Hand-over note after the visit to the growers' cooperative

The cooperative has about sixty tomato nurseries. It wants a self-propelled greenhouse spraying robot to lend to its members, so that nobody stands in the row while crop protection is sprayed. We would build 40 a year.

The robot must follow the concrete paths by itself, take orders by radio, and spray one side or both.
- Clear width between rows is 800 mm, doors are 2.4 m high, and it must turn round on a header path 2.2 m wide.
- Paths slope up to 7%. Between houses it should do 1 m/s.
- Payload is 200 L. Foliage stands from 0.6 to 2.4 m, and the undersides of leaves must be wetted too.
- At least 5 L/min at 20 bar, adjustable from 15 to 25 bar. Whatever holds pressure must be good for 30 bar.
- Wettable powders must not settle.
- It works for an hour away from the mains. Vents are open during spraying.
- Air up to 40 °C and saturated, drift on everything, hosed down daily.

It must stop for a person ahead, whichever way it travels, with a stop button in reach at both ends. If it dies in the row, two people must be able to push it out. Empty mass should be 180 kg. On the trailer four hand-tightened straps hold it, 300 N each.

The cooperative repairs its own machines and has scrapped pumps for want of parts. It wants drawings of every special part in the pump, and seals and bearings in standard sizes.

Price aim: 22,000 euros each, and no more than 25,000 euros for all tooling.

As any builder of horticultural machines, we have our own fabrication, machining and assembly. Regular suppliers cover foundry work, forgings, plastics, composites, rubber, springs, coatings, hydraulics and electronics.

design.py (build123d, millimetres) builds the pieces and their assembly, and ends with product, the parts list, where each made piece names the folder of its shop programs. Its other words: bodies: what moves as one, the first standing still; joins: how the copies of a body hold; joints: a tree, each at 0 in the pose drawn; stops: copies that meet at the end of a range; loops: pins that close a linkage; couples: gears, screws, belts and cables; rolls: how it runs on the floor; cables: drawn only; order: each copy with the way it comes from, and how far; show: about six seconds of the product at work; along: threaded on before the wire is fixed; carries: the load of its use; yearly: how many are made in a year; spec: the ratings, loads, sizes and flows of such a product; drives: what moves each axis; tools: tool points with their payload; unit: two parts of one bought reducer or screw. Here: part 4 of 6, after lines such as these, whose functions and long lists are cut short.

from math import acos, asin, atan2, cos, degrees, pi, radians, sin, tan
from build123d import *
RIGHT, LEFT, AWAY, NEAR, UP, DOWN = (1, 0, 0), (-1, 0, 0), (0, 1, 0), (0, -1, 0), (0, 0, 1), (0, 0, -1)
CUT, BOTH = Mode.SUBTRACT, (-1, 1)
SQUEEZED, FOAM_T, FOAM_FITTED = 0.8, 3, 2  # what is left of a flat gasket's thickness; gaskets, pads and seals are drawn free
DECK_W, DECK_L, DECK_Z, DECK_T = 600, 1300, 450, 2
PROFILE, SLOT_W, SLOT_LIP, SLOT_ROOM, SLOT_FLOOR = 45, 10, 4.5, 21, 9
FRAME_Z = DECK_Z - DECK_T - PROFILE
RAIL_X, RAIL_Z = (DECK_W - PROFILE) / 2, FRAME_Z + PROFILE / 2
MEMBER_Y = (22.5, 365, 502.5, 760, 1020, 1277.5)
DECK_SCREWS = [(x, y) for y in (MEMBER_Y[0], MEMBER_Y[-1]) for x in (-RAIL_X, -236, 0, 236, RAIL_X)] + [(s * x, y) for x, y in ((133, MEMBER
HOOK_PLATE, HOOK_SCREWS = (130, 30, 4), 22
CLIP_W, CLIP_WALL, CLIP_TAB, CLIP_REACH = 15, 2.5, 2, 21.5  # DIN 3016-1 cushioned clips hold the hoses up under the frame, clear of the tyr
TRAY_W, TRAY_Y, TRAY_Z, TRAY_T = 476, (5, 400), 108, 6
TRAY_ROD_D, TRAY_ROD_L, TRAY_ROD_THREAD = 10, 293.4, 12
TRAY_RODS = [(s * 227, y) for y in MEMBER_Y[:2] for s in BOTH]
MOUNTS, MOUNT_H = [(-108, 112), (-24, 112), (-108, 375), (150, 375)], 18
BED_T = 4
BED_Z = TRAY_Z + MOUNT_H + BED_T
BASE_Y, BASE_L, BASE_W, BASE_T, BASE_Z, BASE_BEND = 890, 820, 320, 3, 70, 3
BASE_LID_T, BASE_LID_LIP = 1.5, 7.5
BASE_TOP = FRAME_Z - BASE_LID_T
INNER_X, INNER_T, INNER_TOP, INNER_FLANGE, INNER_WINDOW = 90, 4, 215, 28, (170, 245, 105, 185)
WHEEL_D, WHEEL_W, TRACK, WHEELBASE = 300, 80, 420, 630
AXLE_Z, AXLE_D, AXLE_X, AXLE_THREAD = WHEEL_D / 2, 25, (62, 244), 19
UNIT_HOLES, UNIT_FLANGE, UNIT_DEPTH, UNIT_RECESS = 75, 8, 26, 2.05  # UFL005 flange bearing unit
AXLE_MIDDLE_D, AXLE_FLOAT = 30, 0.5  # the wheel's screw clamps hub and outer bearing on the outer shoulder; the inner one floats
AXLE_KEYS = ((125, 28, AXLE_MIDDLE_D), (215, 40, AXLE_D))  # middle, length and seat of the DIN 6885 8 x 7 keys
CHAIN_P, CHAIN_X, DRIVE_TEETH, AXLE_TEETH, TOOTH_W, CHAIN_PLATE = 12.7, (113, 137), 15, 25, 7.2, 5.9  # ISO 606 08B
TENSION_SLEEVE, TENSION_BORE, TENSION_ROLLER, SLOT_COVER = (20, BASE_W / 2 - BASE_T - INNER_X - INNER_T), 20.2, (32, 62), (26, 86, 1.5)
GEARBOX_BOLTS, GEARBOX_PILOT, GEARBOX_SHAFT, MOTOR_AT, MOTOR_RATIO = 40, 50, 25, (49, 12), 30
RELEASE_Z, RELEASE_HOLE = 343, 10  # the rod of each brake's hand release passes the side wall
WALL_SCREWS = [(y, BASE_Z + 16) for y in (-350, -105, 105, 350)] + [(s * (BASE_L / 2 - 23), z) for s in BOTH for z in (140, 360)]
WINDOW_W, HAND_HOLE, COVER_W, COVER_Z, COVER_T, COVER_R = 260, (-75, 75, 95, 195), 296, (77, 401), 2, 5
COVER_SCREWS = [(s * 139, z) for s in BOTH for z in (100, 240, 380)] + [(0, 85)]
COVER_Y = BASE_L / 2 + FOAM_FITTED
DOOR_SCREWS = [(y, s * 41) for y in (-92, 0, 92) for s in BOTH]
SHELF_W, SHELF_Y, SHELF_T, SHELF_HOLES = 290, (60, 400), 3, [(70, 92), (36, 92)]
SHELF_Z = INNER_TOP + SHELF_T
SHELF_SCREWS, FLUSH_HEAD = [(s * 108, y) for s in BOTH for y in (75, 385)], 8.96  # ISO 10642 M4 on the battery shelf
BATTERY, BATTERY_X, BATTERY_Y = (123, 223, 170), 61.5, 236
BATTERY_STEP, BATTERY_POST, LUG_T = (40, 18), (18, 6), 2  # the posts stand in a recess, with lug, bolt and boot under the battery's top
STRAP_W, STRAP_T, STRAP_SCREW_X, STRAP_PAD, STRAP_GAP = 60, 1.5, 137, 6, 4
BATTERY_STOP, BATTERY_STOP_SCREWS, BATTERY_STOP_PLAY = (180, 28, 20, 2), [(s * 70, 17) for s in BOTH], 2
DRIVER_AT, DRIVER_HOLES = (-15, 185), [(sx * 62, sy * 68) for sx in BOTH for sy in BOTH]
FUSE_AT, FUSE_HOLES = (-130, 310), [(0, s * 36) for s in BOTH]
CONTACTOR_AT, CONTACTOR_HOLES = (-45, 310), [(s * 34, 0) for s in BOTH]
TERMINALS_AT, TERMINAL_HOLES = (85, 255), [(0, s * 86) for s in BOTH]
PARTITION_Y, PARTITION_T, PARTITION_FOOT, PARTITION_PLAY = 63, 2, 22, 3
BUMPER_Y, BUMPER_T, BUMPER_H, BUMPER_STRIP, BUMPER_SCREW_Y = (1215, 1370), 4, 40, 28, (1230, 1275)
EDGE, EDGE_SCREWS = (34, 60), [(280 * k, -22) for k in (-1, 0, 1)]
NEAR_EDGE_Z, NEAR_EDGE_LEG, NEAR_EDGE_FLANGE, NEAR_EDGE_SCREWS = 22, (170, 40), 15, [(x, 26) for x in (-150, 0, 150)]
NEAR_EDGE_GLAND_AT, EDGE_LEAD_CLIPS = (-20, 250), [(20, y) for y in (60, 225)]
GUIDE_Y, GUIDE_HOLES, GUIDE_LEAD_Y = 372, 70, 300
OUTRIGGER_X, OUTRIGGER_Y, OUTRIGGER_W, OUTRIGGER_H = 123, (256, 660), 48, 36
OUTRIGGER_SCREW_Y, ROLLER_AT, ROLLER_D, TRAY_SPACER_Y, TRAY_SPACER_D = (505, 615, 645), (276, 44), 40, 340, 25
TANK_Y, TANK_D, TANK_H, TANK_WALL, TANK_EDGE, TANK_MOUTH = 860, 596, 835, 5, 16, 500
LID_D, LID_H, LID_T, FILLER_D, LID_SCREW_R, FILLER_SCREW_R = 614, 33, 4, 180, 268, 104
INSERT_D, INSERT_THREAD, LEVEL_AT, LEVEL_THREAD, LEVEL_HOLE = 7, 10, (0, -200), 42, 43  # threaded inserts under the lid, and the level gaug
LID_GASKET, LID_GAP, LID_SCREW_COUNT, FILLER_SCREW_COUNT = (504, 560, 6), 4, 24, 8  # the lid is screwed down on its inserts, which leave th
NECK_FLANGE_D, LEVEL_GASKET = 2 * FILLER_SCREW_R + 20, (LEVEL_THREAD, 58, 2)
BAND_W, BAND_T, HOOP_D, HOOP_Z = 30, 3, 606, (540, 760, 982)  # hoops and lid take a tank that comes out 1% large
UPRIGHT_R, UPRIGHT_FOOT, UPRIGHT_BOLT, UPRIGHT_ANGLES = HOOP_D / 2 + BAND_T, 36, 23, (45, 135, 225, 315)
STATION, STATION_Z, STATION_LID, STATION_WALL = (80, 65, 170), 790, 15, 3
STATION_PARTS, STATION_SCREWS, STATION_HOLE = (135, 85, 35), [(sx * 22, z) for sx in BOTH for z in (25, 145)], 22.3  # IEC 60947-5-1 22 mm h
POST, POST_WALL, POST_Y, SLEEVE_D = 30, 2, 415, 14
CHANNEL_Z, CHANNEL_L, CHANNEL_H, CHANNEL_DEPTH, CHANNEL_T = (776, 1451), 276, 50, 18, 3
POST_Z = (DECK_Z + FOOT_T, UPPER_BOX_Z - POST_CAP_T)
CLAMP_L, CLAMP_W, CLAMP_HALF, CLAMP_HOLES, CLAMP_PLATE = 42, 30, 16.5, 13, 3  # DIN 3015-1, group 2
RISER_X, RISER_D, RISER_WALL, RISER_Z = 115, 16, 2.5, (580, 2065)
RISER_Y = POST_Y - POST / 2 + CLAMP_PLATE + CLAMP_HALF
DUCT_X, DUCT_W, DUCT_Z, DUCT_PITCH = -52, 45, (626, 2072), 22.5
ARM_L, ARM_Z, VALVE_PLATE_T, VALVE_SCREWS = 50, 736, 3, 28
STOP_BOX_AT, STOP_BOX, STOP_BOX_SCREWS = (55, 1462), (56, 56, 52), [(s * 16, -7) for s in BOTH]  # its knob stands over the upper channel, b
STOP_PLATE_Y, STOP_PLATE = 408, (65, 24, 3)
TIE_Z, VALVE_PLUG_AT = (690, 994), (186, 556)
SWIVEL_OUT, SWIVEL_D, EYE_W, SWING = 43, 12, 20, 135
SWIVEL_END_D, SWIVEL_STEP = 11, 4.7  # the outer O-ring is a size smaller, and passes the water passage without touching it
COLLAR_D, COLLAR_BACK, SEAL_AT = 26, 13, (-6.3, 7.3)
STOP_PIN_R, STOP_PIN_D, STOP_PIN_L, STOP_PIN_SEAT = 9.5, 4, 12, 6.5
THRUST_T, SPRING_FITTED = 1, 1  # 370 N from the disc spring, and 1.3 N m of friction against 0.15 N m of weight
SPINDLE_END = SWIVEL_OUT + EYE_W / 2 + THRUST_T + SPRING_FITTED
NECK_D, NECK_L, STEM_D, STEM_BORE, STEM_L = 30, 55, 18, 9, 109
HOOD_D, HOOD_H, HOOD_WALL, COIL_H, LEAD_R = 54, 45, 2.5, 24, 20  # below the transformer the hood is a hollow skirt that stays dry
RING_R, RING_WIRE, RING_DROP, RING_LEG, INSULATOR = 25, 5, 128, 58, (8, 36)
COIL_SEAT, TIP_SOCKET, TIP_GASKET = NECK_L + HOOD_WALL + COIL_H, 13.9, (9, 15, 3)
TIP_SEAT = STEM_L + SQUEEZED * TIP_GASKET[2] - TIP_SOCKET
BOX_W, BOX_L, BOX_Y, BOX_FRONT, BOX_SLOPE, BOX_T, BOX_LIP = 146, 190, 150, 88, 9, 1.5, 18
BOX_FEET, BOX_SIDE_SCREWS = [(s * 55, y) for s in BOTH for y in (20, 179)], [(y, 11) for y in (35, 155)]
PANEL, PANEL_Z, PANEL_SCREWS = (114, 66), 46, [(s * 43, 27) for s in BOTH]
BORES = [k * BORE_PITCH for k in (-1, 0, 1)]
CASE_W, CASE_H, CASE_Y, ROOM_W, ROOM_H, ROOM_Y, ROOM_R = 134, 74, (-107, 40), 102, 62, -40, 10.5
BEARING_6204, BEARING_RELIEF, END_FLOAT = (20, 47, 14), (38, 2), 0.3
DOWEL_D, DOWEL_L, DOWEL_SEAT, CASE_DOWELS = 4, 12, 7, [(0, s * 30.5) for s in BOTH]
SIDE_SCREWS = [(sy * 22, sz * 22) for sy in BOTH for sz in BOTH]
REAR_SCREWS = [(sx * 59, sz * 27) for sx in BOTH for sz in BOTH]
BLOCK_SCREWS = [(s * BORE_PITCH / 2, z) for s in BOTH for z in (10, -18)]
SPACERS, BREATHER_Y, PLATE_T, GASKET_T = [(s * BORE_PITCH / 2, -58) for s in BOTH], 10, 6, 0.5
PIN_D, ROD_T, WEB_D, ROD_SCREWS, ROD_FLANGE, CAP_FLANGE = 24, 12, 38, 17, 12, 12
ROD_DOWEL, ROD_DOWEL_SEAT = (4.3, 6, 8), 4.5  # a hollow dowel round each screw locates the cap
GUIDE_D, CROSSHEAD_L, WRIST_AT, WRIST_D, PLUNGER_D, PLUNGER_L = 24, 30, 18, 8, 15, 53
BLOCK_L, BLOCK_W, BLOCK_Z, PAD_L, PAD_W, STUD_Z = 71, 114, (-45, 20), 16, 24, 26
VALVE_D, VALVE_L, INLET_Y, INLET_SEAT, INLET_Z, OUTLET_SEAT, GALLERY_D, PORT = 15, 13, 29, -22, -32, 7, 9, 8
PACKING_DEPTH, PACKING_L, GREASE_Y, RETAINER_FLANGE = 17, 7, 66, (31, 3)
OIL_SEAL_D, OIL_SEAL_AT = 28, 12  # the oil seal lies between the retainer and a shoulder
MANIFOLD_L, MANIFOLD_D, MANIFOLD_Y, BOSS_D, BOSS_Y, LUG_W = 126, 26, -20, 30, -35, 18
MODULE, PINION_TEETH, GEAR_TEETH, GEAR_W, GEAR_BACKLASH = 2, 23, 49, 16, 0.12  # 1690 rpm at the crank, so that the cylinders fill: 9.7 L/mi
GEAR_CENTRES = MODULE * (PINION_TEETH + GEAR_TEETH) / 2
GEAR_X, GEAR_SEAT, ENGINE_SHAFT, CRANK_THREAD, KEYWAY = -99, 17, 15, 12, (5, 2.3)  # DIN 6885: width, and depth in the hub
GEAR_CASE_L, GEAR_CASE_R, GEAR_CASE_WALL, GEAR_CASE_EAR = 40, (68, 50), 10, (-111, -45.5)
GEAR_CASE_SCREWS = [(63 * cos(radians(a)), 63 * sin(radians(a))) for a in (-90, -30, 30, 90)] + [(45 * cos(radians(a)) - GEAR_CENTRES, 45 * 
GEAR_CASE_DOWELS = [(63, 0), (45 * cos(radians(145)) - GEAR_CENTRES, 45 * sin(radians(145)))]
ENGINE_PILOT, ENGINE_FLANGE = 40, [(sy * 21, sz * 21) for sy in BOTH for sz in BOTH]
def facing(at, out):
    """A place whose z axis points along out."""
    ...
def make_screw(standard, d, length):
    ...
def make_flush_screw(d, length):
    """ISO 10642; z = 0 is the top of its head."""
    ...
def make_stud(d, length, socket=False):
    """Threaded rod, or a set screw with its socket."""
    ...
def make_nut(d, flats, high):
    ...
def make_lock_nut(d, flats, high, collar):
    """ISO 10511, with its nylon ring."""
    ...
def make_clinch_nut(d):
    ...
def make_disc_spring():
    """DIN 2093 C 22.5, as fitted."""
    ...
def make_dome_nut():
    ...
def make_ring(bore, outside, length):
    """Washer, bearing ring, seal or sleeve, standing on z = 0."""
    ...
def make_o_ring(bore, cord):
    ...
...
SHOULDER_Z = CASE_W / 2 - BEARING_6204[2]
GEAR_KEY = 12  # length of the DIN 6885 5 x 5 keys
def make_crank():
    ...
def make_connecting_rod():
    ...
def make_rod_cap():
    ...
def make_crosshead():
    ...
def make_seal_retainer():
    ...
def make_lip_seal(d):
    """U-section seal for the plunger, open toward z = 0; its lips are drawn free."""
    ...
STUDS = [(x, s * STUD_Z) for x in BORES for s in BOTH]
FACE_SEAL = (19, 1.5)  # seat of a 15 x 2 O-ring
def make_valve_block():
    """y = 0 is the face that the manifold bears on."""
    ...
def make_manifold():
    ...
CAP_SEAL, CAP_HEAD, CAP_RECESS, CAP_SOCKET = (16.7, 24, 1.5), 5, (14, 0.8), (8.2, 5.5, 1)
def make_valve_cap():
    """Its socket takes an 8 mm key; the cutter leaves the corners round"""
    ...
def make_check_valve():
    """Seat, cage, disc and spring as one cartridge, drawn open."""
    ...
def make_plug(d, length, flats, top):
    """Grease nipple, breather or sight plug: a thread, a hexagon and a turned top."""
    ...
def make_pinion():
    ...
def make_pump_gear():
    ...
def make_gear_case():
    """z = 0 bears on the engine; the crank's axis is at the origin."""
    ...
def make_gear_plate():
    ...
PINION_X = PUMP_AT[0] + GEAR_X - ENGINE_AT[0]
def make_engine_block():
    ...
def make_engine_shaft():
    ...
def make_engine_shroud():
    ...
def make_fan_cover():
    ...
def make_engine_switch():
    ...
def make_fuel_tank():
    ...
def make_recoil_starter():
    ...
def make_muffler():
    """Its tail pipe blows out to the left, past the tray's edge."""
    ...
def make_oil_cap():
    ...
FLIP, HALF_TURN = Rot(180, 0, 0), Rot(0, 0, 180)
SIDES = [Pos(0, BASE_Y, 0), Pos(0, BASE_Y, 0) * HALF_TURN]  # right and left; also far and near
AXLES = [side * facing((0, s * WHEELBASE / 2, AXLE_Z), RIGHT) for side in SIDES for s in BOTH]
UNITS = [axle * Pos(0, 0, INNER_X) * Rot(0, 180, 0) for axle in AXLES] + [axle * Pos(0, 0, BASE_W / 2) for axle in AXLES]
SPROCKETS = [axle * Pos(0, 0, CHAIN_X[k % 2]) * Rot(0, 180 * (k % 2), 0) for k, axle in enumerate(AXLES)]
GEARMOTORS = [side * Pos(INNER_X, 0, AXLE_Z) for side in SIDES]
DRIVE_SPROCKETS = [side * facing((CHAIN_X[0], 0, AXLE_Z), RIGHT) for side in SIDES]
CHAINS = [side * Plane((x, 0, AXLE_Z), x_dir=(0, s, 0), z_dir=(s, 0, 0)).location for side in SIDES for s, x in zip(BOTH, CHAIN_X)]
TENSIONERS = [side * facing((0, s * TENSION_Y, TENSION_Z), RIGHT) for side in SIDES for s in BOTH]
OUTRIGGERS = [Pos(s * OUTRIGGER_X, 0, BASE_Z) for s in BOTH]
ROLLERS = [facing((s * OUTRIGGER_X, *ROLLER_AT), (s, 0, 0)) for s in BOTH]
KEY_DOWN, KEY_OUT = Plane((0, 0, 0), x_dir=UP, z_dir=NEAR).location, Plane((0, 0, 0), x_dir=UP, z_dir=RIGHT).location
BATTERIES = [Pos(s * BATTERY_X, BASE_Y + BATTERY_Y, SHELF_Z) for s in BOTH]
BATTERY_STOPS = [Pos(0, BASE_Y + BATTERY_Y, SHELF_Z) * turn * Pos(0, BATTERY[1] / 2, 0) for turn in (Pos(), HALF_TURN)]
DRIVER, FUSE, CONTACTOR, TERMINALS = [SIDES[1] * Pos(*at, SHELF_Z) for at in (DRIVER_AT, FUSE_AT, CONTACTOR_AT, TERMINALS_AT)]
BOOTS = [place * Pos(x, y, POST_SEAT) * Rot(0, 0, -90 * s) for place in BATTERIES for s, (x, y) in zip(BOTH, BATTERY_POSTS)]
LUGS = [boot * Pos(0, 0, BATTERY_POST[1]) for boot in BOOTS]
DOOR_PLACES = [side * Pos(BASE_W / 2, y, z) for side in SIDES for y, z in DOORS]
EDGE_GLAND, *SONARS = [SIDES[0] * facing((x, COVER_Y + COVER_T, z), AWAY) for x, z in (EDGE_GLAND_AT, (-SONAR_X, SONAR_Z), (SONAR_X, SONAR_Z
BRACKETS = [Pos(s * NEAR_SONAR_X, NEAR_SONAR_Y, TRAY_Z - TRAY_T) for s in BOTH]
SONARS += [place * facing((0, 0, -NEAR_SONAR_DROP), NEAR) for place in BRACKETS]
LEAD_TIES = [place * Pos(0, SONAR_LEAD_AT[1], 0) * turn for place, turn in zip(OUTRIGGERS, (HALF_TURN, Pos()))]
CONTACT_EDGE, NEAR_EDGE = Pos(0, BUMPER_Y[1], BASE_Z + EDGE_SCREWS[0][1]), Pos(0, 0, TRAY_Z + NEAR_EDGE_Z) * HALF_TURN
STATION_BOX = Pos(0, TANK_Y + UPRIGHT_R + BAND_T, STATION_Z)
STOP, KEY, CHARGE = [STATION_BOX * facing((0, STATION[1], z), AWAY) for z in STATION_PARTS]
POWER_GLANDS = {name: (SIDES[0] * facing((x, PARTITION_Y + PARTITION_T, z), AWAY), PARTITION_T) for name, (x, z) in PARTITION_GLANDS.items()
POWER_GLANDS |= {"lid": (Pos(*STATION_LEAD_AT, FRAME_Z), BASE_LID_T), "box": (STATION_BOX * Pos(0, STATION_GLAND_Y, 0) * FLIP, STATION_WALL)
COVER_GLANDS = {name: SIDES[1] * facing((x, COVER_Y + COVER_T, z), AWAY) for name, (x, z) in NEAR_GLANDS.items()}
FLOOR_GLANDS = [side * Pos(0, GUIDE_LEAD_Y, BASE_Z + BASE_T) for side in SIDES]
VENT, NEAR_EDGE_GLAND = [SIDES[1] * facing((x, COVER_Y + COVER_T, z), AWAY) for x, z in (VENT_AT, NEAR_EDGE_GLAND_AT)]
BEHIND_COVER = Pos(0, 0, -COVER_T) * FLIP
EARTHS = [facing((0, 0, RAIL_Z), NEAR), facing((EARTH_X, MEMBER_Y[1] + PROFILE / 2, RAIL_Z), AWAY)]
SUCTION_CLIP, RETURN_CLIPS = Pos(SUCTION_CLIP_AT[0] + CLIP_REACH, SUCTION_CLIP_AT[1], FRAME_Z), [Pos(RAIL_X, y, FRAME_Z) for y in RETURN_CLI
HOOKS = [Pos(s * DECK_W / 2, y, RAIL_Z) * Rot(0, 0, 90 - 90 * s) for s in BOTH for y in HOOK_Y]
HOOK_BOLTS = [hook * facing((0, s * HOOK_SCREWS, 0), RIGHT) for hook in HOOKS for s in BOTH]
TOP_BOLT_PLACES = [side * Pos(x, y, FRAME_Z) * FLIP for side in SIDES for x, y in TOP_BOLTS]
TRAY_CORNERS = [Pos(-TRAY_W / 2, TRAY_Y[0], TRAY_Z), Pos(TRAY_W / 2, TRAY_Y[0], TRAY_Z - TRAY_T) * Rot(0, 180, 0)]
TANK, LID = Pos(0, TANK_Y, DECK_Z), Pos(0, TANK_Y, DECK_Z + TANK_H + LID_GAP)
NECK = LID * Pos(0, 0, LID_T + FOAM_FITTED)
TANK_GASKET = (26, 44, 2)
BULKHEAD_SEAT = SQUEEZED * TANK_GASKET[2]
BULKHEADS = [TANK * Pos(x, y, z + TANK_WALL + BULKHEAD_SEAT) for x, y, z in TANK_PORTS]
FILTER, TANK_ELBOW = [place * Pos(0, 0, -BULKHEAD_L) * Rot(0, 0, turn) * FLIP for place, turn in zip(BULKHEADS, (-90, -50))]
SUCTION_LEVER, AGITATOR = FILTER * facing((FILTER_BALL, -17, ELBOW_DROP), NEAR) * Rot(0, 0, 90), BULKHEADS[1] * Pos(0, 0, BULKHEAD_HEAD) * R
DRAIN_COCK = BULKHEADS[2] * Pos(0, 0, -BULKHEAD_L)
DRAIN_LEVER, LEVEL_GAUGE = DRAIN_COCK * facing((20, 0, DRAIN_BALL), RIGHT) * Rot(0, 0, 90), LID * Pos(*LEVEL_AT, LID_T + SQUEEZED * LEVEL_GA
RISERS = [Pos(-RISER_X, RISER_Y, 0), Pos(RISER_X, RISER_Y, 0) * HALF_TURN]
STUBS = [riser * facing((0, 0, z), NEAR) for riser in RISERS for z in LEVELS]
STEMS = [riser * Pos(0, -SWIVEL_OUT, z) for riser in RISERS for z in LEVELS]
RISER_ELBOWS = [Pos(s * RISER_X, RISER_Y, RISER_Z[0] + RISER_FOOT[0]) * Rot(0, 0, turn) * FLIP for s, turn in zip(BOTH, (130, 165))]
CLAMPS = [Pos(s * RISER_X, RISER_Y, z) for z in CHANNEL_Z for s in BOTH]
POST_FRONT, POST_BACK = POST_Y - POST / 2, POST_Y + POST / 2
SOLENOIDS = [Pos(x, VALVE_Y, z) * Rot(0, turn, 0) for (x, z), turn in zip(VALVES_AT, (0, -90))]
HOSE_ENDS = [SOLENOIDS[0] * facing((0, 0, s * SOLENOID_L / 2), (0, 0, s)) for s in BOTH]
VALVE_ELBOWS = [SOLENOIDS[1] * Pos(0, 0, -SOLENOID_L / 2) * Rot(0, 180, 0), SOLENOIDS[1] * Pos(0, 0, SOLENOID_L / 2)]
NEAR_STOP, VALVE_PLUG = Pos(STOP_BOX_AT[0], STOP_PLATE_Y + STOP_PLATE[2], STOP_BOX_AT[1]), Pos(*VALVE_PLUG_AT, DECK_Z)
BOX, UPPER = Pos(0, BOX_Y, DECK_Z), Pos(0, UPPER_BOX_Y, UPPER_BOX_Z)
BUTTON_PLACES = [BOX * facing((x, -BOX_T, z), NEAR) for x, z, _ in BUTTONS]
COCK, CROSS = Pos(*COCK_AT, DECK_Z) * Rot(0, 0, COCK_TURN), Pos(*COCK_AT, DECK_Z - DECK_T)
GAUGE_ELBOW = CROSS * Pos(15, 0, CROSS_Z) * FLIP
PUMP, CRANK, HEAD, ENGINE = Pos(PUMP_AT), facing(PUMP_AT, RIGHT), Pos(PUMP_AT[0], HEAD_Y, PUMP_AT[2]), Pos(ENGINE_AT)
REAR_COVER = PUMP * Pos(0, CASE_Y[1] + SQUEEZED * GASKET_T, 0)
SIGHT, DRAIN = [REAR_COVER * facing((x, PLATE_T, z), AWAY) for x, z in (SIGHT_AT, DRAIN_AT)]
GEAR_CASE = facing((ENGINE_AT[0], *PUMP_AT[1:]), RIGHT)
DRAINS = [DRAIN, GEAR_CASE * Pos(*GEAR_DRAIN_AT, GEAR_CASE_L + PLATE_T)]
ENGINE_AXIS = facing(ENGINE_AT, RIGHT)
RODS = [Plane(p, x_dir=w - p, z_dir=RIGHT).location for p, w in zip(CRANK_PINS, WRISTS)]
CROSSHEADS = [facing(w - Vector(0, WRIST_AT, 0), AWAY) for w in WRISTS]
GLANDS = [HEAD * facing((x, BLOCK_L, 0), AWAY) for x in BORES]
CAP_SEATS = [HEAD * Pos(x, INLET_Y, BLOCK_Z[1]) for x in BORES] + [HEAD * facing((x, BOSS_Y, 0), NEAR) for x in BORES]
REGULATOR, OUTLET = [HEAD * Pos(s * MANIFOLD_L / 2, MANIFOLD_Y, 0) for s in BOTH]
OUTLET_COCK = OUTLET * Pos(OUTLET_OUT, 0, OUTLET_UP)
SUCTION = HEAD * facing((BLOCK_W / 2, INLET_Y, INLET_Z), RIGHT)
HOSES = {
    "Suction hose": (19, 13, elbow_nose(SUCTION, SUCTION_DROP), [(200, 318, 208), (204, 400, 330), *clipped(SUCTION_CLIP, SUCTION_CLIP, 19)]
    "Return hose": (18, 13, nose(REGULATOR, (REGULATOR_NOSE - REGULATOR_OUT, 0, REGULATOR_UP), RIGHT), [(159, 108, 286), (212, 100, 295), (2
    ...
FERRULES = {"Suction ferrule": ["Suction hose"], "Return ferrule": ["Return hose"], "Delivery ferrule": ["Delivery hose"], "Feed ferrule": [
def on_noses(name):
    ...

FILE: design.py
if __name__ == "__main__":
    made = {}

    def one(maker, *sizes):
        """Each shape is built once."""
        key = (maker.__name__, repr(sizes))
        if key not in made:
            made[key] = maker(*sizes)
        return made[key]

    cap, button, bolt = [lambda d, length, kind=kind: one(make_screw, kind, d, length) for kind in ("ISO4762", "ISO7380", "ISO4017")]
    ring = lambda *sizes: one(make_ring, *sizes)
    clinch = lambda d: one(make_clinch_nut, d)
    ferrule = lambda name: one(make_ferrule, *HOSES[FERRULES[name][0]][:2])
    nut = {5: make_nut(5, 8, 4.7), 8: make_nut(8, 13, 6.8), 12: make_nut(12, 17, 4.5), 16: make_nut(16, 22, 5)}
    lock_nut = {4: make_lock_nut(4, 7, 3.2, 5), 6: make_lock_nut(6, 10, 5.2, 7), 8: make_lock_nut(8, 13, 6.8, 9.2)}
    assembly = Compound(children=[
        *[Pos(s * RAIL_X, 0, RAIL_Z) * Rot(0, 90 - 90 * s, 0) * one(make_deck_rail) for s in BOTH],  # Deck rail
        *[Pos(0, y, RAIL_Z) * one(make_cross_member) for y in MEMBER_Y],  # Cross member
        *[facing((s * (RAIL_X + SLOT_FLOOR), y, RAIL_Z), (s, 0, 0)) * button(10, 55) for s in BOTH for y in MEMBER_Y],  # Frame screw
        Pos(0, 0, DECK_Z - DECK_T) * make_deck_plate(),  # Deck plate-1
        *[Pos(x, y, DECK_Z) * button(5, 12) for x, y in DECK_SCREWS],  # Deck screw
        *[Pos(x, y, DECK_Z - DECK_T) * Rot(0, 0, 90 * (abs(x) == RAIL_X)) * one(make_slot_nut, 5) for x, y in DECK_SCREWS],  # Deck slot nut
        *[place * one(make_slot_nut, 5) for place in EARTHS],  # Earth slot nut
        *[place * ring(5.3, 15, 2) for place in EARTHS],  # Earth washer
        *[place * Pos(0, 0, 2) * button(5, 12) for place in EARTHS],  # Earth screw
        SUCTION_CLIP * make_hose_clip(HOSES["Suction hose"][0]),  # Suction clip-1
        *[place * one(make_hose_clip, HOSES["Return hose"][0]) for place in RETURN_CLIPS],  # Return clip
        *[place * FLIP * one(make_slot_nut, 5) for place in [SUCTION_CLIP, *[clip * Rot(0, 0, 90) for clip in RETURN_CLIPS]]],  # Clip slot nut
        *[place * FLIP * Pos(0, 0, CLIP_TAB) * button(5, 12) for place in [SUCTION_CLIP, *RETURN_CLIPS]],  # Clip screw
        *[hook * one(make_hook_plate) for hook in HOOKS],  # Hook plate
        *[hook * one(make_hook) for hook in HOOKS],  # Hook
        *[place * Pos(0, 0, HOOK_PLATE[2]) * button(8, 16) for place in HOOK_BOLTS],  # Hook screw
        *[place * one(make_slot_nut, 8) for place in HOOK_BOLTS],  # Hook slot nut
        *[Pos(x, y, DECK_Z) * one(make_grommet, DECK_T) for x, y in DECK_GROMMETS],  # Grommet

        Pos(0, 0, TRAY_Z) * make_tray(),  # Tray-1
        *[place * one(make_corner_guard) for place in TRAY_CORNERS],  # Corner guard
        *[Pos(x, y, TRAY_Z) * one(make_tray_rod) for x, y in TRAY_RODS],  # Tray rod
        *[Pos(x, y, TRAY_Z + TRAY_ROD_L) * ring(8.4, 16, 1.6) for x, y in TRAY_RODS],  # Rod washer
        *[Pos(x, y, FRAME_Z) * FLIP * one(make_slot_nut, 8) for x, y in TRAY_RODS],  # Rod slot nut
        *[Pos(x, y, TRAY_Z - TRAY_T) * FLIP * button(6, 16) for x, y in TRAY_RODS],  # Tray screw
        *[Pos(x, y, TRAY_Z) * one(make_mount) for x, y in MOUNTS],  # Engine mount
        *[Pos(x, y, TRAY_Z - TRAY_T) * FLIP * button(6, 12) for x, y in MOUNTS],  # Mount screw
        *[Pos(x, y, BED_Z) * lock_nut[6] for x, y in MOUNTS],  # Mount nut
        Pos(0, 0, BED_Z) * make_engine_bed(),  # Engine bed-1
        *[Pos(x, y, BED_Z - BED_T) * FLIP * bolt(6, 16) for x, y in ENGINE_BOLTS],  # Engine bolt
        *[Pos(x, y, BED_Z) * one(make_pump_spacer) for x, y in SPACER_BOLTS],  # Pump spacer
        *[Pos(x, y, BED_Z - BED_T) * FLIP * cap(6, 45) for x, y in SPACER_BOLTS],  # Spacer screw
        *[Pos(x, y, BASE_Z) * one(make_tray_spacer) for x, y in TRAY_SPACERS],  # Tray spacer
        *[Pos(x, y, BASE_Z - BASE_T) * FLIP * cap(6, 45) for x, y in TRAY_SPACERS],  # Spacer screw
        *[place * one(make_sensor_bracket) for place in BRACKETS],  # Sensor bracket
        *[Pos(x, y, TRAY_Z - TRAY_T - COVER_T) * FLIP * button(5, 8) for x, y in BRACKET_BOLTS],  # Bracket screw
        *[place * one(make_lead_tie) for place in LEAD_TIES],  # Lead tie
        Pos(0, 0, TRAY_Z) * make_edge_bracket(),  # Edge bracket-1
        *[Pos(x, y, TRAY_Z + BUMPER_T) * button(5, 10) for x, y in NEAR_EDGE_SCREWS],  # Edge bracket screw
        *[Pos(x, y, TRAY_Z) * one(make_lead_clip) for x, y in EDGE_LEAD_CLIPS],  # Lead clip

        ENGINE * make_engine_block(),  # Engine block-1
        ENGINE_AXIS * make_engine_shaft(),  # Engine shaft-1
        ENGINE * make_engine_shroud(),  # Engine shroud-1
        ENGINE * make_fan_cover(),  # Fan cover-1
        ENGINE * make_engine_switch(),  # Engine switch-1
        ENGINE * make_fuel_tank(),  # Fuel tank-1
        ENGINE * make_recoil_starter(),  # Recoil starter-1
        ENGINE * make_muffler(),  # Muffler-1
        ENGINE * make_oil_cap(),  # Oil cap-1
        GEAR_CASE * make_gear_case(),  # Gear case-1
        *[GEAR_CASE * Pos(x - GEAR_CENTRES, y, PLATE_T) * cap(6, 16) for x, y in ENGINE_FLANGE],  # Flange screw
        GEAR_CASE * Pos(0, 0, GEAR_CASE_L) * make_gear_plate(),  # Gear plate-1
        *[GEAR_CASE * Pos(x, y, GEAR_CASE_L) * one(make_dowel, DOWEL_D, DOWEL_L) for x, y in CASE_DOWELS],  # Dowel
        *[GEAR_CASE * Pos(x, y, GEAR_CASE_L + PLATE_T - DOWEL_L) * one(make_dowel, DOWEL_D, DOWEL_L) for x, y in GEAR_CASE_DOWELS],  # Dowel
        *[GEAR_CASE * Pos(x, y, GEAR_CASE_L + PLATE_T) * cap(5, 16) for x, y in GEAR_CASE_SCREWS],  # Gear case screw
        GEAR_CASE * Pos(*GEAR_CASE_EAR, GEAR_CASE_L + PLATE_T) * bolt(8, 20),  # Ear bolt-1
        ENGINE_AXIS * Pos(0, 0, PINION_X) * make_pinion(),  # Pinion-1
        CRANK * Pos(0, 0, GEAR_X) * make_pump_gear(),  # Pump gear-1
        *[axis * Pos(d / 2 - 3, 0, z + GEAR_W / 2) * KEY_OUT * one(make_key, 5, 5, GEAR_KEY) for axis, d, z in ((ENGINE_AXIS, ENGINE_SHAFT, PINION_X), (CRANK, GEAR_SEAT, GEAR_X))],  # Gear key
        *[place * ring(6.4, 24, 2) for place in (ENGINE_AXIS * Pos(0, 0, PINION_X + GEAR_W), CRANK * Pos(0, 0, GEAR_X) * FLIP)],  # Gear washer
        *[place * Pos(0, 0, 2) * bolt(6, 12) for place in (ENGINE_AXIS * Pos(0, 0, PINION_X + GEAR_W), CRANK * Pos(0, 0, GEAR_X) * FLIP)],  # Gear bolt

        PUMP * make_crankcase(),  # Crankcase-1
        CRANK * make_crank(),  # Crank-1
        *[CRANK * Pos(0, 0, z) * ring(BEARING_6204[0], 28.6, BEARING_6204[2]) for z in (-CASE_W / 2, SHOULDER_Z)],  # Crank bearing inner
        *[CRANK * Pos(0, 0, z) * ring(28.7, *BEARING_6204[1:]) for z in (-CASE_W / 2, SHOULDER_Z)],  # Crank bearing outer
        CRANK * Pos(0, 0, CASE_W / 2) * make_bearing_cover(),  # Bearing cover-1
        *[CRANK * turn * Pos(x, y, CASE_W / 2 + PLATE_T) * button(5, 16) for turn in (FLIP, Pos()) for x, y in SIDE_SCREWS],  # Side screw
        PUMP * Pos(0, CASE_Y[1], 0) * make_rear_gasket(),  # Rear gasket-1
        REAR_COVER * make_rear_cover(),  # Rear cover-1
        *[REAR_COVER * facing((x, PLATE_T, z), AWAY) * button(5, 16) for x, z in REAR_SCREWS],  # Rear screw
        SIGHT * make_plug(12, 6, 17, [(7, 4), (7, 6)]),  # Sight plug-1
        *[place * ring(6.2, 10, 1) for place in DRAINS],  # Drain washer
        *[place * Pos(0, 0, 1) * bolt(6, 8) for place in DRAINS],  # Drain screw
        PUMP * Pos(0, BREATHER_Y, CASE_H / 2) * make_plug(12, 6, 17, [(6, 4), (6, 8), (11, 8), (11, 16, 3)]),  # Breather-1
        *[rod * one(make_connecting_rod) for rod in RODS],  # Connecting rod
        *[rod * HALF_TURN * one(make_rod_cap) for rod in RODS],  # Rod cap
        *[rod * facing((-CAP_FLANGE, s * ROD_SCREWS, 0), LEFT) * cap(4, 25) for rod in RODS for s in BOTH],  # Rod screw
        *[rod * facing((-ROD_DOWEL[2] / 2, s * ROD_SCREWS, 0), RIGHT) * ring(*ROD_DOWEL) for rod in RODS for s in BOTH],  # Rod dowel
        *[place * one(make_crosshead) for place in CROSSHEADS],  # Crosshead
        *[place * facing((-11, 0, WRIST_AT), RIGHT) * one(make_dowel, WRIST_D, 22) for place in CROSSHEADS],  # Wrist pin
        *[place * FLIP * one(make_plunger) for place in CROSSHEADS],  # Plunger
        *[place * FLIP * Pos(0, 0, PLUNGER_L) * ring(5.2, 9, 1) for place in CROSSHEADS],  # Plunger washer
        *[place * FLIP * Pos(0, 0, PLUNGER_L + 1) * cap(5, 60) for place in CROSSHEADS],  # Plunger screw
        *[place * Pos(0, 0, OIL_SEAL_AT + PACKING_L) * FLIP * one(make_lip_seal, OIL_SEAL_D) for place in GLANDS],  # Oil seal
        *[place * one(make_seal_retainer) for place in GLANDS],  # Seal retainer
        *[place * Pos(0, 0, -PACKING_DEPTH) * one(make_lip_seal, GUIDE_D) for place in GLANDS],  # Packing
        HEAD * make_valve_block(),  # Valve block-1
        *[HEAD * facing((x, PAD_L, z), NEAR) * cap(6, 65) for x, z in BLOCK_SCREWS],  # Block screw
        *[HEAD * Pos(x, GREASE_Y, BLOCK_Z[1]) * one(make_plug, 6, 5.5, 7, [(2.2, 4), (2.2, 7), (3.3, 8), (3.3, 12, 2)]) for x in BORES],  # Grease nipple
        *[HEAD * Pos(x, INLET_Y, INLET_SEAT) * one(make_check_valve) for x in BORES],  # Check valve
        *[HEAD * facing((x, OUTLET_SEAT, 0), NEAR) * one(make_check_valve) for x in BORES],  # Check valve
        *[seat * ring(*CAP_SEAL) for seat in CAP_SEATS],  # Cap washer
        *[seat * Pos(0, 0, CAP_SEAL[2]) * one(make_valve_cap) for seat in CAP_SEATS],  # Valve cap
        *[HEAD * facing((x, FACE_SEAL[1] / 2, 0), NEAR) * one(make_o_ring, 15, 2) for x in BORES],  # Head O-ring
        HEAD * make_manifold(),  # Manifold-1
        *[HEAD * facing((x, MANIFOLD_Y - 9, z), NEAR) * one(make_stud, 8, 40) for x, z in STUDS],  # Head stud
        *[HEAD * facing((x, MANIFOLD_Y, z), NEAR) * one(make_dome_nut) for x, z in STUDS],  # Head nut
        REGULATOR * make_regulator(),  # Regulator-1
        REGULATOR * facing((-REGULATOR_OUT - 26, 0, REGULATOR_UP), LEFT) * make_regulator_knob(),  # Regulator knob-1
        OUTLET * one(make_outlet_elbow),  # Outlet elbow-1
        OUTLET_COCK * make_outlet_cock(),  # Outlet cock-1
        SUCTION * make_hose_elbow(13, SUCTION_DROP),  # Suction elbow-1
        COCK * make_deck_cock(),  # Deck cock-1
        *[COCK * Pos(0, s * 30, COCK_Z + 17) * one(make_cock_lever) for s in BOTH],  # Cock lever
        CROSS * make_cross_fitting(),  # Cross fitting-1
        CROSS * facing((-15, 0, CROSS_Z), LEFT) * make_air_chamber(),  # Air chamber-1
        GAUGE_ELBOW * one(make_outlet_elbow),  # Gauge elbow-1
        GAUGE_ELBOW * Pos(OUTLET_OUT, 0, OUTLET_UP) * HALF_TURN * make_gauge(),  # Gauge-1

        SIDES[0] * make_floor_pan(),  # Floor pan-1
        *[side * one(make_inner_wall) for side in SIDES],  # Inner wall
        *[side * one(make_end_plate) for side in SIDES],  # End plate
        *[side * one(make_side_wall) for side in SIDES],  # Side wall
        *[side * facing((BASE_W / 2, y, z), RIGHT) * button(6, 12) for side in SIDES for y, z in WALL_SCREWS],  # Wall screw
        *[side * facing((INSIDE_X - BASE_T, y, z), LEFT) * clinch(6) for side in SIDES for y, z in WALL_SCREWS],  # Wall nut
        *[place * one(make_door_gasket) for place in DOOR_PLACES],  # Door gasket
        *[place * Pos(FOAM_FITTED, 0, 0) * one(make_side_door) for place in DOOR_PLACES],  # Side door
        *[place * facing((FOAM_FITTED + COVER_T, y, z), RIGHT) * button(4, 8) for place in DOOR_PLACES for y, z in DOOR_SCREWS],  # Door screw
        *[place * one(make_outrigger) for place in OUTRIGGERS],  # Outrigger
        *[Pos(x, y, BASE_Z - BASE_T) * FLIP * button(6, 12) for x, y in OUTRIGGER_SCREWS],  # Outrigger screw
        *[Pos(x, y, BASE_Z + BASE_T) * clinch(6) for x, y in OUTRIGGER_SCREWS + BUMPER_SCREWS],  # Floor nut
        Pos(0, 0, BASE_Z) * make_bumper(),  # Bumper-1
        *[Pos(x, y, BASE_Z - BUMPER_T) * FLIP * button(6, 12) for x, y in BUMPER_SCREWS],  # Bumper screw
        *[place * one(make_contact_edge) for place in (CONTACT_EDGE, NEAR_EDGE)],  # Contact edge
        *[place * facing((x, -BUMPER_T, 0), NEAR) * button(5, 12) for place in (CONTACT_EDGE, NEAR_EDGE) for x, _ in EDGE_SCREWS],  # Edge screw
        *[place * Pos(0, 0, BASE_T + 1 - OUTRIGGER_W / 2) * ring(12.1, ROLLER_D, OUTRIGGER_W - 2 * BASE_T - 2) for place in ROLLERS],  # Tip roller
        *[place * Pos(0, 0, BASE_T - OUTRIGGER_W / 2) * ring(8.2, 12, OUTRIGGER_W - 2 * BASE_T) for place in ROLLERS],  # Roller bush
        *[place * Pos(0, 0, OUTRIGGER_W / 2) * bolt(8, 60) for place in ROLLERS],  # Roller bolt
        *[place * Pos(0, 0, -OUTRIGGER_W / 2) * FLIP * lock_nut[8] for place in ROLLERS],  # Roller nut
        SIDES[0] * Pos(0, 0, BASE_TOP) * make_base_lid(),  # Base lid-1
        SIDES[0] * Pos(0, 0, FRAME_Z) * make_lid_membrane(),  # Lid membrane-1
        *[place * Pos(0, 0, BASE_T + BASE_LID_T) * cap(8, 16) for place in TOP_BOLT_PLACES],  # Base screw
        *[place * one(make_slot_nut, 8) for place in TOP_BOLT_PLACES],  # Base slot nut
        *[unit * one(make_bearing_housing) for unit in UNITS],  # Bearing housing
        *[unit * one(make_bearing_insert) for unit in UNITS],  # Bearing insert
        *[unit * facing((0, AXLE_D / 2 + 5.99, UNIT_DEPTH - 4.5), AWAY) * one(make_stud, 5, 6, True) for unit in UNITS],  # Insert screw
        *[unit * Pos(s * UNIT_HOLES / 2, 0, -INNER_T) * FLIP * button(8, 20) for unit in UNITS[:4] for s in BOTH],  # Unit screw
        *[unit * Pos(s * UNIT_HOLES / 2, 0, UNIT_FLANGE) * button(8, 20) for unit in UNITS[4:] for s in BOTH],  # Unit screw
        *[unit * Pos(s * UNIT_HOLES / 2, 0, UNIT_FLANGE) * nut[8] for unit in UNITS[:4] for s in BOTH],  # Unit nut
        *[unit * Pos(s * UNIT_HOLES / 2, 0, -BASE_T) * FLIP * nut[8] for unit in UNITS[4:] for s in BOTH],  # Unit nut
        *[axle * Pos(0, 0, AXLE_X[0]) * one(make_axle) for axle in AXLES],  # Axle
        *[axle * Pos(0, 4 - AXLE_MIDDLE_D / 2, AXLE_KEYS[0][0]) * KEY_DOWN * one(make_key, 8, 7, AXLE_KEYS[0][1]) for axle in AXLES],  # Sprocket key
        *[axle * Pos(0, 4 - AXLE_D / 2, AXLE_KEYS[1][0]) * KEY_DOWN * one(make_key, 8, 7, AXLE_KEYS[1][1]) for axle in AXLES],  # Wheel key
        *[place * one(make_sprocket, AXLE_TEETH, (0,), 26.4, AXLE_MIDDLE_D, 14) for place in SPROCKETS],  # Axle sprocket
        *[place * facing((0, AXLE_MIDDLE_D / 2 + 9.99, 14), AWAY) * one(make_stud, 6, 10, True) for place in SPROCKETS],  # Sprocket screw
        *[axle * Pos(0, 0, TRACK / 2) * one(make_wheel_rim) for axle in AXLES],  # Wheel rim
        *[axle * Pos(0, 0, TRACK / 2) * one(make_tyre) for axle in AXLES],  # Tyre
        *[axle * Pos(0, 0, AXLE_X[1] + 1) * ring(8.4, 36, 3) for axle in AXLES],  # Wheel washer
        *[axle * Pos(0, 0, AXLE_X[1] + 4) * button(8, 20) for axle in AXLES],  # Wheel screw
        *[place * one(make_gearbox_case) for place in GEARMOTORS],  # Gearbox case
        *[place * one(make_gearbox_output) for place in GEARMOTORS],  # Gearbox output
        *[place * one(make_gearbox_input) for place in GEARMOTORS],  # Gearbox input

        *[place * Pos(x, y, MOTOR_FACE + MOTOR_FLANGE) * cap(5, 20) for place in GEARMOTORS for x, y in MOTOR_SCREWS],  # Motor screw
        *[place * one(make_motor_stator) for place in GEARMOTORS],  # Motor stator
        *[place * one(make_motor_rotor) for place in GEARMOTORS],  # Motor rotor
        *[place * one(make_motor_brake) for place in GEARMOTORS],  # Motor brake
        *[place * one(make_motor_encoder) for place in GEARMOTORS],  # Motor encoder
        *[place * one(make_release_switch) for place in GEARMOTORS],  # Release switch
        *[side * facing((INNER_X + INNER_T, y, z), RIGHT) * button(8, 16) for side in SIDES for y, z in GEARBOX_SCREWS],  # Gearbox screw
        *[place * facing(RELEASE_LUG, RIGHT) * one(make_release_knob) for place in GEARMOTORS],  # Release knob
        *[side * facing((BASE_W / 2, MOTOR_AT[1], RELEASE_Z), RIGHT) * one(make_grommet, BASE_T, RELEASE_HOLE, 6) for side in SIDES],  # Release grommet
        *[place * Pos(0, 4 - GEARBOX_SHAFT / 2, (CHAIN_X[1] - CHAIN_X[0]) / 2) * KEY_DOWN * one(make_key, 8, 7, AXLE_KEYS[0][1]) for place in DRIVE_SPROCKETS],  # Drive key
        *[place * one(make_sprocket, DRIVE_TEETH, (0, CHAIN_X[1] - CHAIN_X[0]), 27.6, GEARBOX_SHAFT, 12) for place in DRIVE_SPROCKETS],  # Drive sprocket
        *[place * facing((0, GEARBOX_SHAFT / 2 + 10, 12), AWAY) * one(make_stud, 6, 10, True) for place in DRIVE_SPROCKETS],  # Sprocket screw
        *[place * one(make_chain) for place in CHAINS],  # Chain
        *[place * Pos(0, 0, INNER_X + SLOT_LIP) * Rot(0, 0, 90) * one(make_slot_nut, 8) for place in TENSIONERS],  # Tension nut
        *[place * Pos(0, 0, INNER_X + INNER_T) * one(make_tension_sleeve) for place in TENSIONERS],  # Tension sleeve
        *[place * Pos(0, 0, INNER_X + INNER_T + 0.5) * one(make_tension_roller) for place in TENSIONERS],  # Tension roller
        *[place * Pos(0, 0, BASE_W / 2) * one(make_slot_cover) for place in TENSIONERS],  # Slot cover
        *[place * Pos(0, 0, BASE_W / 2 + SLOT_COVER[2]) * bolt(8, 80) for place in TENSIONERS],  # Tension bolt
        SIDES[0] * Pos(0, 0, INNER_TOP) * make_battery_shelf(),  # Battery shelf-1
        *[SIDES[0] * Pos(x, y, SHELF_Z) * one(make_flush_screw, 4, 8) for x, y in FLUSH_SCREWS],  # Flush screw
        SIDES[0] * make_partition(),  # Partition-1
        SIDES[0] * make_partition_seal(),  # Partition seal-1
        *[SIDES[0] * Pos(x, y, SHELF_Z + PARTITION_T) * button(4, 10) for x, y in PARTITION_SCREWS],  # Partition screw
        *[place * one(make_gland, 16) for place, _ in POWER_GLANDS.values()],  # Power gland
        *[place * Pos(0, 0, -wall) * FLIP * nut[16] for place, wall in POWER_GLANDS.values()],  # Power gland nut
        SIDES[1] * Pos(0, 0, INNER_TOP) * make_driver_shelf(),  # Driver shelf-1
        *[SIDES[1] * Pos(x, y, SHELF_Z) * button(4, 8) for x, y in SHELF_SCREWS],  # Shelf screw
        *[SIDES[1] * Pos(x, y, SHELF_Z) * one(make_grommet, SHELF_T) for x, y in SHELF_HOLES],  # Shelf grommet
        *[place * one(make_battery) for place in BATTERIES],  # Battery
        *[place * one(make_cable_lug) for place in LUGS[::3]],  # Cable lug
        LUGS[1] * Pos(0, FUSE_BOLTS / 2, 0) * Rot(0, 0, 90) * make_main_fuse(),  # Main fuse-1
        *[place * Pos(0, 0, LUG_T) * bolt(8, 12) for place in LUGS],  # Terminal bolt
        *[place * one(make_terminal_boot) for place in BOOTS],  # Terminal boot
        Pos(0, BASE_Y + BATTERY_Y, SHELF_Z) * make_battery_strap(),  # Battery strap-1
        Pos(0, BASE_Y + BATTERY_Y, SHELF_Z) * make_strap_pad(),  # Strap pad-1
        *[SIDES[0] * Pos(x, y, INNER_TOP) * FLIP * clinch(5) for x, y in BATTERY_SCREWS],  # Strap nut
        *[SIDES[0] * Pos(x, y, SHELF_Z + STRAP_T) * bolt(5, 8) for x, y in STRAP_SCREWS],  # Strap bolt
        *[place * one(make_battery_stop) for place in BATTERY_STOPS],  # Battery stop
        *[place * Pos(x, y, BATTERY_STOP[3]) * bolt(5, 8) for place in BATTERY_STOPS for x, y in BATTERY_STOP_SCREWS],  # Strap bolt
        DRIVER * make_device((140, 150), (140, 120, 35), DRIVER_HOLES, DRIVER_POSTS),  # Motor driver-1
        FUSE * make_device((30, 84), (30, 58, 30), FUSE_HOLES, FUSE_POSTS),  # Fuse box-1
        CONTACTOR * make_device((80, 44), (54, 44, 58), CONTACTOR_HOLES, CONTACTOR_POSTS),  # Contactor-1
        TERMINALS * make_device((34, 184), (34, 158, 30), TERMINAL_HOLES, TERMINAL_POSTS.values(), 6),  # Terminal block-1
        *[SIDES[1] * Pos(x, y, SHELF_Z + 3) * button(4, 10) for x, y in SHELF_GEAR_SCREWS],  # Device screw
        *[SIDES[1] * Pos(x, y, INNER_TOP) * FLIP * clinch(4) for x, y in SHELF_GEAR_SCREWS],  # Device nut
        *[side * Pos(0, BASE_L / 2, 0) * one(make_cover_gasket) for side in SIDES],  # Cover gasket
        SIDES[0] * Pos(0, COVER_Y, 0) * make_far_cover(),  # Far cover-1
        SIDES[1] * Pos(0, COVER_Y, 0) * make_near_cover(),  # Near cover-1
        *[side * facing((x, COVER_Y + COVER_T, z), AWAY) * button(4, 8) for side in SIDES for x, z in COVER_SCREWS],  # Cover screw
        *[place * one(make_gland) for place in [*COVER_GLANDS.values(), EDGE_GLAND, *FLOOR_GLANDS]],  # Gland
        *[place * BEHIND_COVER * nut[12] for place in [*COVER_GLANDS.values(), EDGE_GLAND]],  # Gland nut
        *[place * Pos(0, 0, -BASE_T) * FLIP * nut[12] for place in FLOOR_GLANDS],  # Gland nut
        VENT * make_plug(12, 10, 17, [(8, 4), (8, 7, 2)]),  # Vent plug-1
        VENT * BEHIND_COVER * nut[12],  # Gland nut-11
        Pos(0, TANK_Y + UPRIGHT_R, 0) * make_station_plate(),  # Station plate-1
        STATION_BOX * make_station_box(),  # Station box-1
        *[STATION_BOX * facing((x, STATION_WALL, z), AWAY) * button(4, 8) for x, z in STATION_SCREWS],  # Station screw
        STATION_BOX * make_station_lid(),  # Station lid-1
        *[STATION_BOX * facing((x, STATION[1], z), AWAY) * button(4, 25) for x, z in STATION_CORNERS],  # Station lid screw
        STOP * make_panel_part(22, 45, [(15, 0), (15, 12), (11, 12), (11, 20), (20, 20), (20, 32, 8)]),  # Stop button-1
        KEY * make_panel_part(22, 45, [(15, 0), (15, 10), (9, 14)]),  # Key switch-1
        CHARGE * make_panel_part(22, 35, [(15, 0), (15, 4), (13, 4), (13, 10, 2)]),  # Charge socket-1
        *[place * Pos(0, 0, -STATION_WALL) * FLIP * one(make_nut, 22, 27, 6) for place in (STOP, KEY, CHARGE)],  # Switch nut
        *[place * one(make_panel_part, 18, 45, [(12, 0), (12, 8, 2)]) for place in SONARS],  # Obstacle sensor
        *[place * BEHIND_COVER * one(make_nut, 18, 24, 4) for place in SONARS],  # Sensor nut
        *[side * Pos(0, GUIDE_Y, BASE_Z) * one(make_guide_sensor) for side in SIDES],  # Guide sensor
        *[side * Pos(s * GUIDE_HOLES, GUIDE_Y, BASE_Z - 25) * FLIP * cap(4, 30) for side in SIDES for s in BOTH],  # Guide screw

        TANK * make_tank(),  # Tank-1
        LID * make_tank_lid(),  # Tank lid-1
        LID * Pos(0, 0, -LID_GAP) * make_lid_gasket(),  # Lid gasket-1
        *[LID * Pos(x, y, LID_T) * button(5, 12) for x, y in LID_SCREWS],  # Lid screw
        *[LID * Pos(x, y, -LID_GAP - TANK_WALL) * one(make_tank_insert) for x, y in LID_SCREWS],  # Tank insert
        LID * Pos(0, 0, LID_T) * make_neck_gasket(),  # Neck gasket-1
        NECK * make_filler_neck(),  # Filler neck-1
        *[NECK * Pos(x, y, 4) * button(5, 16) for x, y in FILLER_SCREWS],  # Neck screw
        *[LID * Pos(x, y, 0) * FLIP * nut[5] for x, y in FILLER_SCREWS],  # Lid nut
        NECK * make_filler_basket(),  # Filler basket-1
        NECK * Pos(0, 0, NECK_H) * ring(*CAP_GASKET),  # Filler gasket-1
        NECK * Pos(0, 0, NECK_H + SQUEEZED * CAP_GASKET[2]) * make_filler_cap(),  # Filler cap-1
        LID * Pos(*LEVEL_AT, LID_T) * ring(*LEVEL_GASKET),  # Level gasket-1
        LEVEL_GAUGE * make_level_gauge(),  # Level gauge-1
        LID * Pos(*LEVEL_AT, 0) * FLIP * make_nut(LEVEL_THREAD, 50, 8),  # Level nut-1
        *[place * one(make_bulkhead) for place in BULKHEADS],  # Bulkhead
        *[place * Pos(0, 0, -BULKHEAD_SEAT) * ring(*TANK_GASKET) for place in BULKHEADS],  # Bulkhead gasket
        *[place * Pos(0, 0, -TANK_WALL - BULKHEAD_SEAT) * FLIP * one(make_nut, 26, 36, 10) for place in BULKHEADS],  # Bulkhead nut
        FILTER * make_suction_filter(),  # Suction filter-1
        SUCTION_LEVER * one(make_cock_lever),  # Suction lever-1
        AGITATOR * make_agitator(),  # Agitator-1
        TANK_ELBOW * make_hose_elbow(13),  # Tank elbow-1
        DRAIN_COCK * make_drain_cock(),  # Drain cock-1
        DRAIN_LEVER * one(make_cock_lever),  # Drain lever-1
        *[Pos(0, TANK_Y, z - BAND_W / 2) * one(make_hoop) for z in HOOP_Z],  # Hoop
        *[TANK * Rot(0, 0, angle) * Pos(UPRIGHT_R, 0, 0) * one(make_upright) for angle in UPRIGHT_ANGLES],  # Upright
        *[Pos(x, y, DECK_Z + BAND_T) * bolt(8, 16) for x, y in CAGE_BOLTS],  # Cage bolt
        *[Pos(x, y, DECK_Z - DECK_T) * FLIP * ring(8.4, 24, 2) for x, y in CAGE_BOLTS],  # Cage washer
        *[Pos(x, y, DECK_Z - DECK_T - 2) * FLIP * nut[8] for x, y in CAGE_BOLTS],  # Cage nut

        Pos(0, POST_Y, DECK_Z) * make_post_foot(),  # Post foot-1
        Pos(0, POST_Y, POST_Z[0]) * make_post(),  # Post-1
        *[Pos(s * POST / 2, POST_Y, POST_Z[0]) * Rot(0, 0, 90 - 90 * s) * one(make_gusset) for s in BOTH],  # Gusset
        *[facing((0, POST_FRONT, z), AWAY) * one(make_post_sleeve) for z in CHANNEL_Z],  # Post sleeve
        facing((0, POST_BACK, ARM_Z), AWAY) * make_valve_arm(),  # Valve arm-1
        Pos(0, POST_BACK + ARM_L, 0) * make_valve_plate(),  # Valve plate-1
        Pos(0, STOP_PLATE_Y, 0) * make_stop_plate(),  # Stop plate-1
        Pos(0, POST_Y, POST_Z[1]) * make_post_cap(),  # Post cap-1
        *[Pos(x, y, POST_Z[0]) * button(8, 20) for x, y in FOOT_BOLTS],  # Foot screw
        *[Pos(x, y, DECK_Z - DECK_T) * one(make_slot_nut, 8) for x, y in FOOT_BOLTS],  # Foot slot nut
        *[Pos(0, POST_FRONT, z) * one(make_clamp_channel) for z in CHANNEL_Z],  # Clamp channel
        *[facing((0, POST_FRONT - CHANNEL_T, z), NEAR) * bolt(8, 45) for z in CHANNEL_Z],  # Channel bolt
        *[facing((0, POST_BACK, z), AWAY) * nut[8] for z in CHANNEL_Z],  # Channel nut
        *[place * turn * one(make_pipe_clamp) for turn in (HALF_TURN, Pos()) for place in CLAMPS],  # Pipe clamp
        *[place * Pos(0, -CLAMP_HALF - CLAMP_PLATE, 0) * one(make_clamp_base) for place in CLAMPS],  # Clamp base
        *[place * Pos(0, CLAMP_HALF, 0) * one(make_clamp_cover) for place in CLAMPS],  # Clamp cover
        *[facing((x, RISER_Y + CLAMP_HALF + CLAMP_PLATE, z), AWAY) * bolt(6, 35) for z in CHANNEL_Z for x in CLAMP_SCREWS],  # Clamp screw
        Pos(DUCT_X, POST_FRONT, DUCT_Z[0]) * make_duct(),  # Duct-1
        Pos(DUCT_X, POST_FRONT, DUCT_Z[0]) * make_duct_lid(),  # Duct lid-1
        *[Pos(DUCT_X - 20.5, POST_FRONT + 1.5, z) * one(make_branch_plug) for z in BRANCH_Z],  # Branch plug
        *[facing((DUCT_X, POST_FRONT + 1.5, z), AWAY) * ring(3.2, 9, 1) for z in CHANNEL_Z],  # Duct washer
        *[facing((DUCT_X, POST_FRONT + 2.5, z), AWAY) * button(3, 6) for z in CHANNEL_Z],  # Duct screw
        *[riser * Pos(0, 0, RISER_Z[0]) * one(make_riser) for riser in RISERS],  # Riser
        *[riser * Pos(0, 0, RISER_Z[0]) * one(make_riser_foot) for riser in RISERS],  # Riser foot
        *[riser * Pos(0, 0, RISER_Z[1]) * one(make_riser_plug) for riser in RISERS],  # Riser plug
        *[place * one(make_hose_elbow, 9) for place in RISER_ELBOWS + VALVE_ELBOWS],  # Hose elbow
        *[stub * one(make_swivel_stub) for stub in STUBS],  # Swivel stub
        *[stub * Pos(*STOP_PIN_AT, SWIVEL_OUT - EYE_W / 2 - STOP_PIN_SEAT) * one(make_dowel, STOP_PIN_D, STOP_PIN_L) for stub in STUBS],  # Stop pin
        *[stub * Pos(0, 0, -COLLAR_BACK) * one(make_stub_cap) for stub in STUBS],  # Stub cap
        *[stub * Pos(0, 0, SWIVEL_OUT + SEAL_AT[0]) * one(make_o_ring, 9.5, 1.5) for stub in STUBS],  # Swivel O-ring
        *[stub * Pos(0, 0, SWIVEL_OUT + SEAL_AT[1]) * one(make_o_ring, 8.5, 1.5) for stub in STUBS],  # Outer O-ring
        *[stub * Pos(0, 0, SWIVEL_OUT + EYE_W / 2) * ring(SWIVEL_END_D + 0.2, 26, THRUST_T) for stub in STUBS],  # Thrust washer
        *[stub * Pos(0, 0, SPINDLE_END - SPRING_FITTED) * one(make_disc_spring) for stub in STUBS],  # Disc spring
        *[stub * Pos(0, 0, SPINDLE_END) * ring(8.4, 24, 2) for stub in STUBS],  # Swivel washer
        *[stub * Pos(0, 0, SPINDLE_END + 2) * one(make_dome_nut) for stub in STUBS],  # Swivel nut
        *[stem * one(make_nozzle_stem) for stem in STEMS],  # Nozzle stem
        *[stem * Pos(0, 0, -NECK_L) * one(make_nozzle_hood) for stem in STEMS],  # Nozzle hood
        *[stem * Pos(0, 0, -NECK_L - HOOD_WALL) * one(make_transformer) for stem in STEMS],  # Transformer
        *[stem * Pos(0, 0, -COIL_SEAT) * FLIP * one(make_nut, 16, 22, 6) for stem in STEMS],  # Hood nut
        *[stem * Pos(0, 0, -TIP_SEAT - TIP_SOCKET) * ring(*TIP_GASKET) for stem in STEMS],  # Tip gasket
        *[stem * Pos(0, 0, -TIP_SEAT) * one(make_spray_tip) for stem in STEMS],  # Spray tip
        *[stem * Pos(0, 0, -RING_DROP) * one(make_electrode) for stem in STEMS],  # Electrode
        *[stem * Pos(LEG.X, LEG.Y, -COIL_SEAT) * FLIP * ring(RING_WIRE - 0.1, *INSULATOR) for stem in STEMS],  # Insulator
        *[place * one(make_solenoid_valve) for place in SOLENOIDS],  # Solenoid valve
        *[place * one(make_solenoid_coil) for place in SOLENOIDS],  # Solenoid coil
        *[facing((x, POST_BACK + ARM_L, z), NEAR) * cap(4, 10) for x, z in VALVE_PLATE_SCREWS],  # Valve screw
        VALVE_PLUG * make_valve_plug(),  # Valve plug-1
        *[facing((x, STOP_PLATE_Y, z), NEAR) * cap(4, 10) for x, z in STOP_PLATE_SCREWS],  # Stop box screw
        NEAR_STOP * make_stop_box(),  # Stop box-1
        NEAR_STOP * Pos(0, STOP_BOX[1] / 2, 0) * make_stop_knob(),  # Stop knob-1
        *[Pos(0, POST_Y, z) * one(make_cable_tie) for z in TIE_Z],  # Cable tie
        *[place * one(make_hose_end) for place in HOSE_ENDS],  # Hose end
        Pos() * make_hose(*HOSES["Suction hose"]),  # Suction hose-1
        Pos() * make_hose(*HOSES["Return hose"]),  # Return hose-1
        Pos() * make_hose(*HOSES["Delivery hose"]),  # Delivery hose-1
        Pos() * make_hose(*HOSES["Left feed hose"]),  # Left feed hose-1
        Pos() * make_hose(*HOSES["Right feed hose"]),  # Right feed hose-1
        Pos() * make_hose(*HOSES["Left riser hose"]),  # Left riser hose-1
        Pos() * make_hose(*HOSES["Right riser hose"]),  # Right riser hose-1
        *[place * one(make_hose_tail, 9) for place in on_noses("Hose tail")],  # Hose tail
        *[place * one(make_hose_tail, 13) for place in on_noses("Wide hose tail")],  # Wide hose tail
        *[place * one(make_union_nut, 9) for place in on_noses("Union nut")],  # Union nut
        *[place * one(make_union_nut, 13) for place in on_noses("Wide union nut")],  # Wide union nut
        *[place * one(make_wing_nut) for place in on_noses("Wing nut")],  # Wing nut
        *[place * one(make_hand_nut) for place in on_noses("Hand nut")],  # Hand nut
        *[place * Pos(0, 0, HOSE_Z) * ferrule("Suction ferrule") for place in on_noses("Suction ferrule")],  # Suction ferrule
        *[place * Pos(0, 0, HOSE_Z) * ferrule("Return ferrule") for place in on_noses("Return ferrule")],  # Return ferrule
        *[place * Pos(0, 0, HOSE_Z) * ferrule("Delivery ferrule") for place in on_noses("Delivery ferrule")],  # Delivery ferrule
        *[place * Pos(0, 0, HOSE_Z) * ferrule("Feed ferrule") for place in on_noses("Feed ferrule")],  # Feed ferrule
        *[place * Pos(0, 0, HOSE_Z) * ferrule("Riser ferrule") for place in on_noses("Riser ferrule")],  # Riser ferrule

        BOX * make_box_chassis(),  # Box chassis-1
        BOX * make_box_cover(),  # Box cover-1
        BOX * make_box_panel(),  # Box panel-1
        *[BOX * Pos(x, y, BOX_T) * button(4, 10) for x, y in BOX_FEET],  # Box foot screw
        *[BOX * Pos(x, y, -DECK_T) * FLIP * lock_nut[4] for x, y in BOX_FEET],  # Box foot nut
        *[BOX * facing((s * BOX_W / 2, y, z), (s, 0, 0)) * button(3, 6) for s in BOTH for y, z in BOX_SIDE_SCREWS],  # Box cover screw
        *[BOX * facing((s * (BOX_INSIDE - BOX_T), y, z), (-s, 0, 0)) * clinch(3) for s in BOTH for y, z in BOX_SIDE_SCREWS],  # Box cover nut

        *[BOX * facing((x, -BOX_T, z), NEAR) * button(5, 10) for x, z in PANEL_SCREWS],  # Panel screw
        *[BOX * facing((x, BOX_T, z), AWAY) * nut[5] for x, z in PANEL_SCREWS],  # Panel nut
        BUTTON_PLACES[0] * make_panel_part(12, 22, [(7, 0), (7, 2), (5, 2), (5, 6, 1)]),  # Charge button-1
        BUTTON_PLACES[1] * make_panel_part(16, 22, [(9.5, 0), (9.5, 4), (7, 4), (7, 8, 1)]),  # Panel stop-1
        BUTTON_PLACES[0] * Pos(0, 0, -2 * BOX_T) * FLIP * make_nut(12, 18, 6),  # Charge button nut-1
        BUTTON_PLACES[1] * Pos(0, 0, -2 * BOX_T) * FLIP * make_nut(16, 24, 8),  # Panel stop nut-1
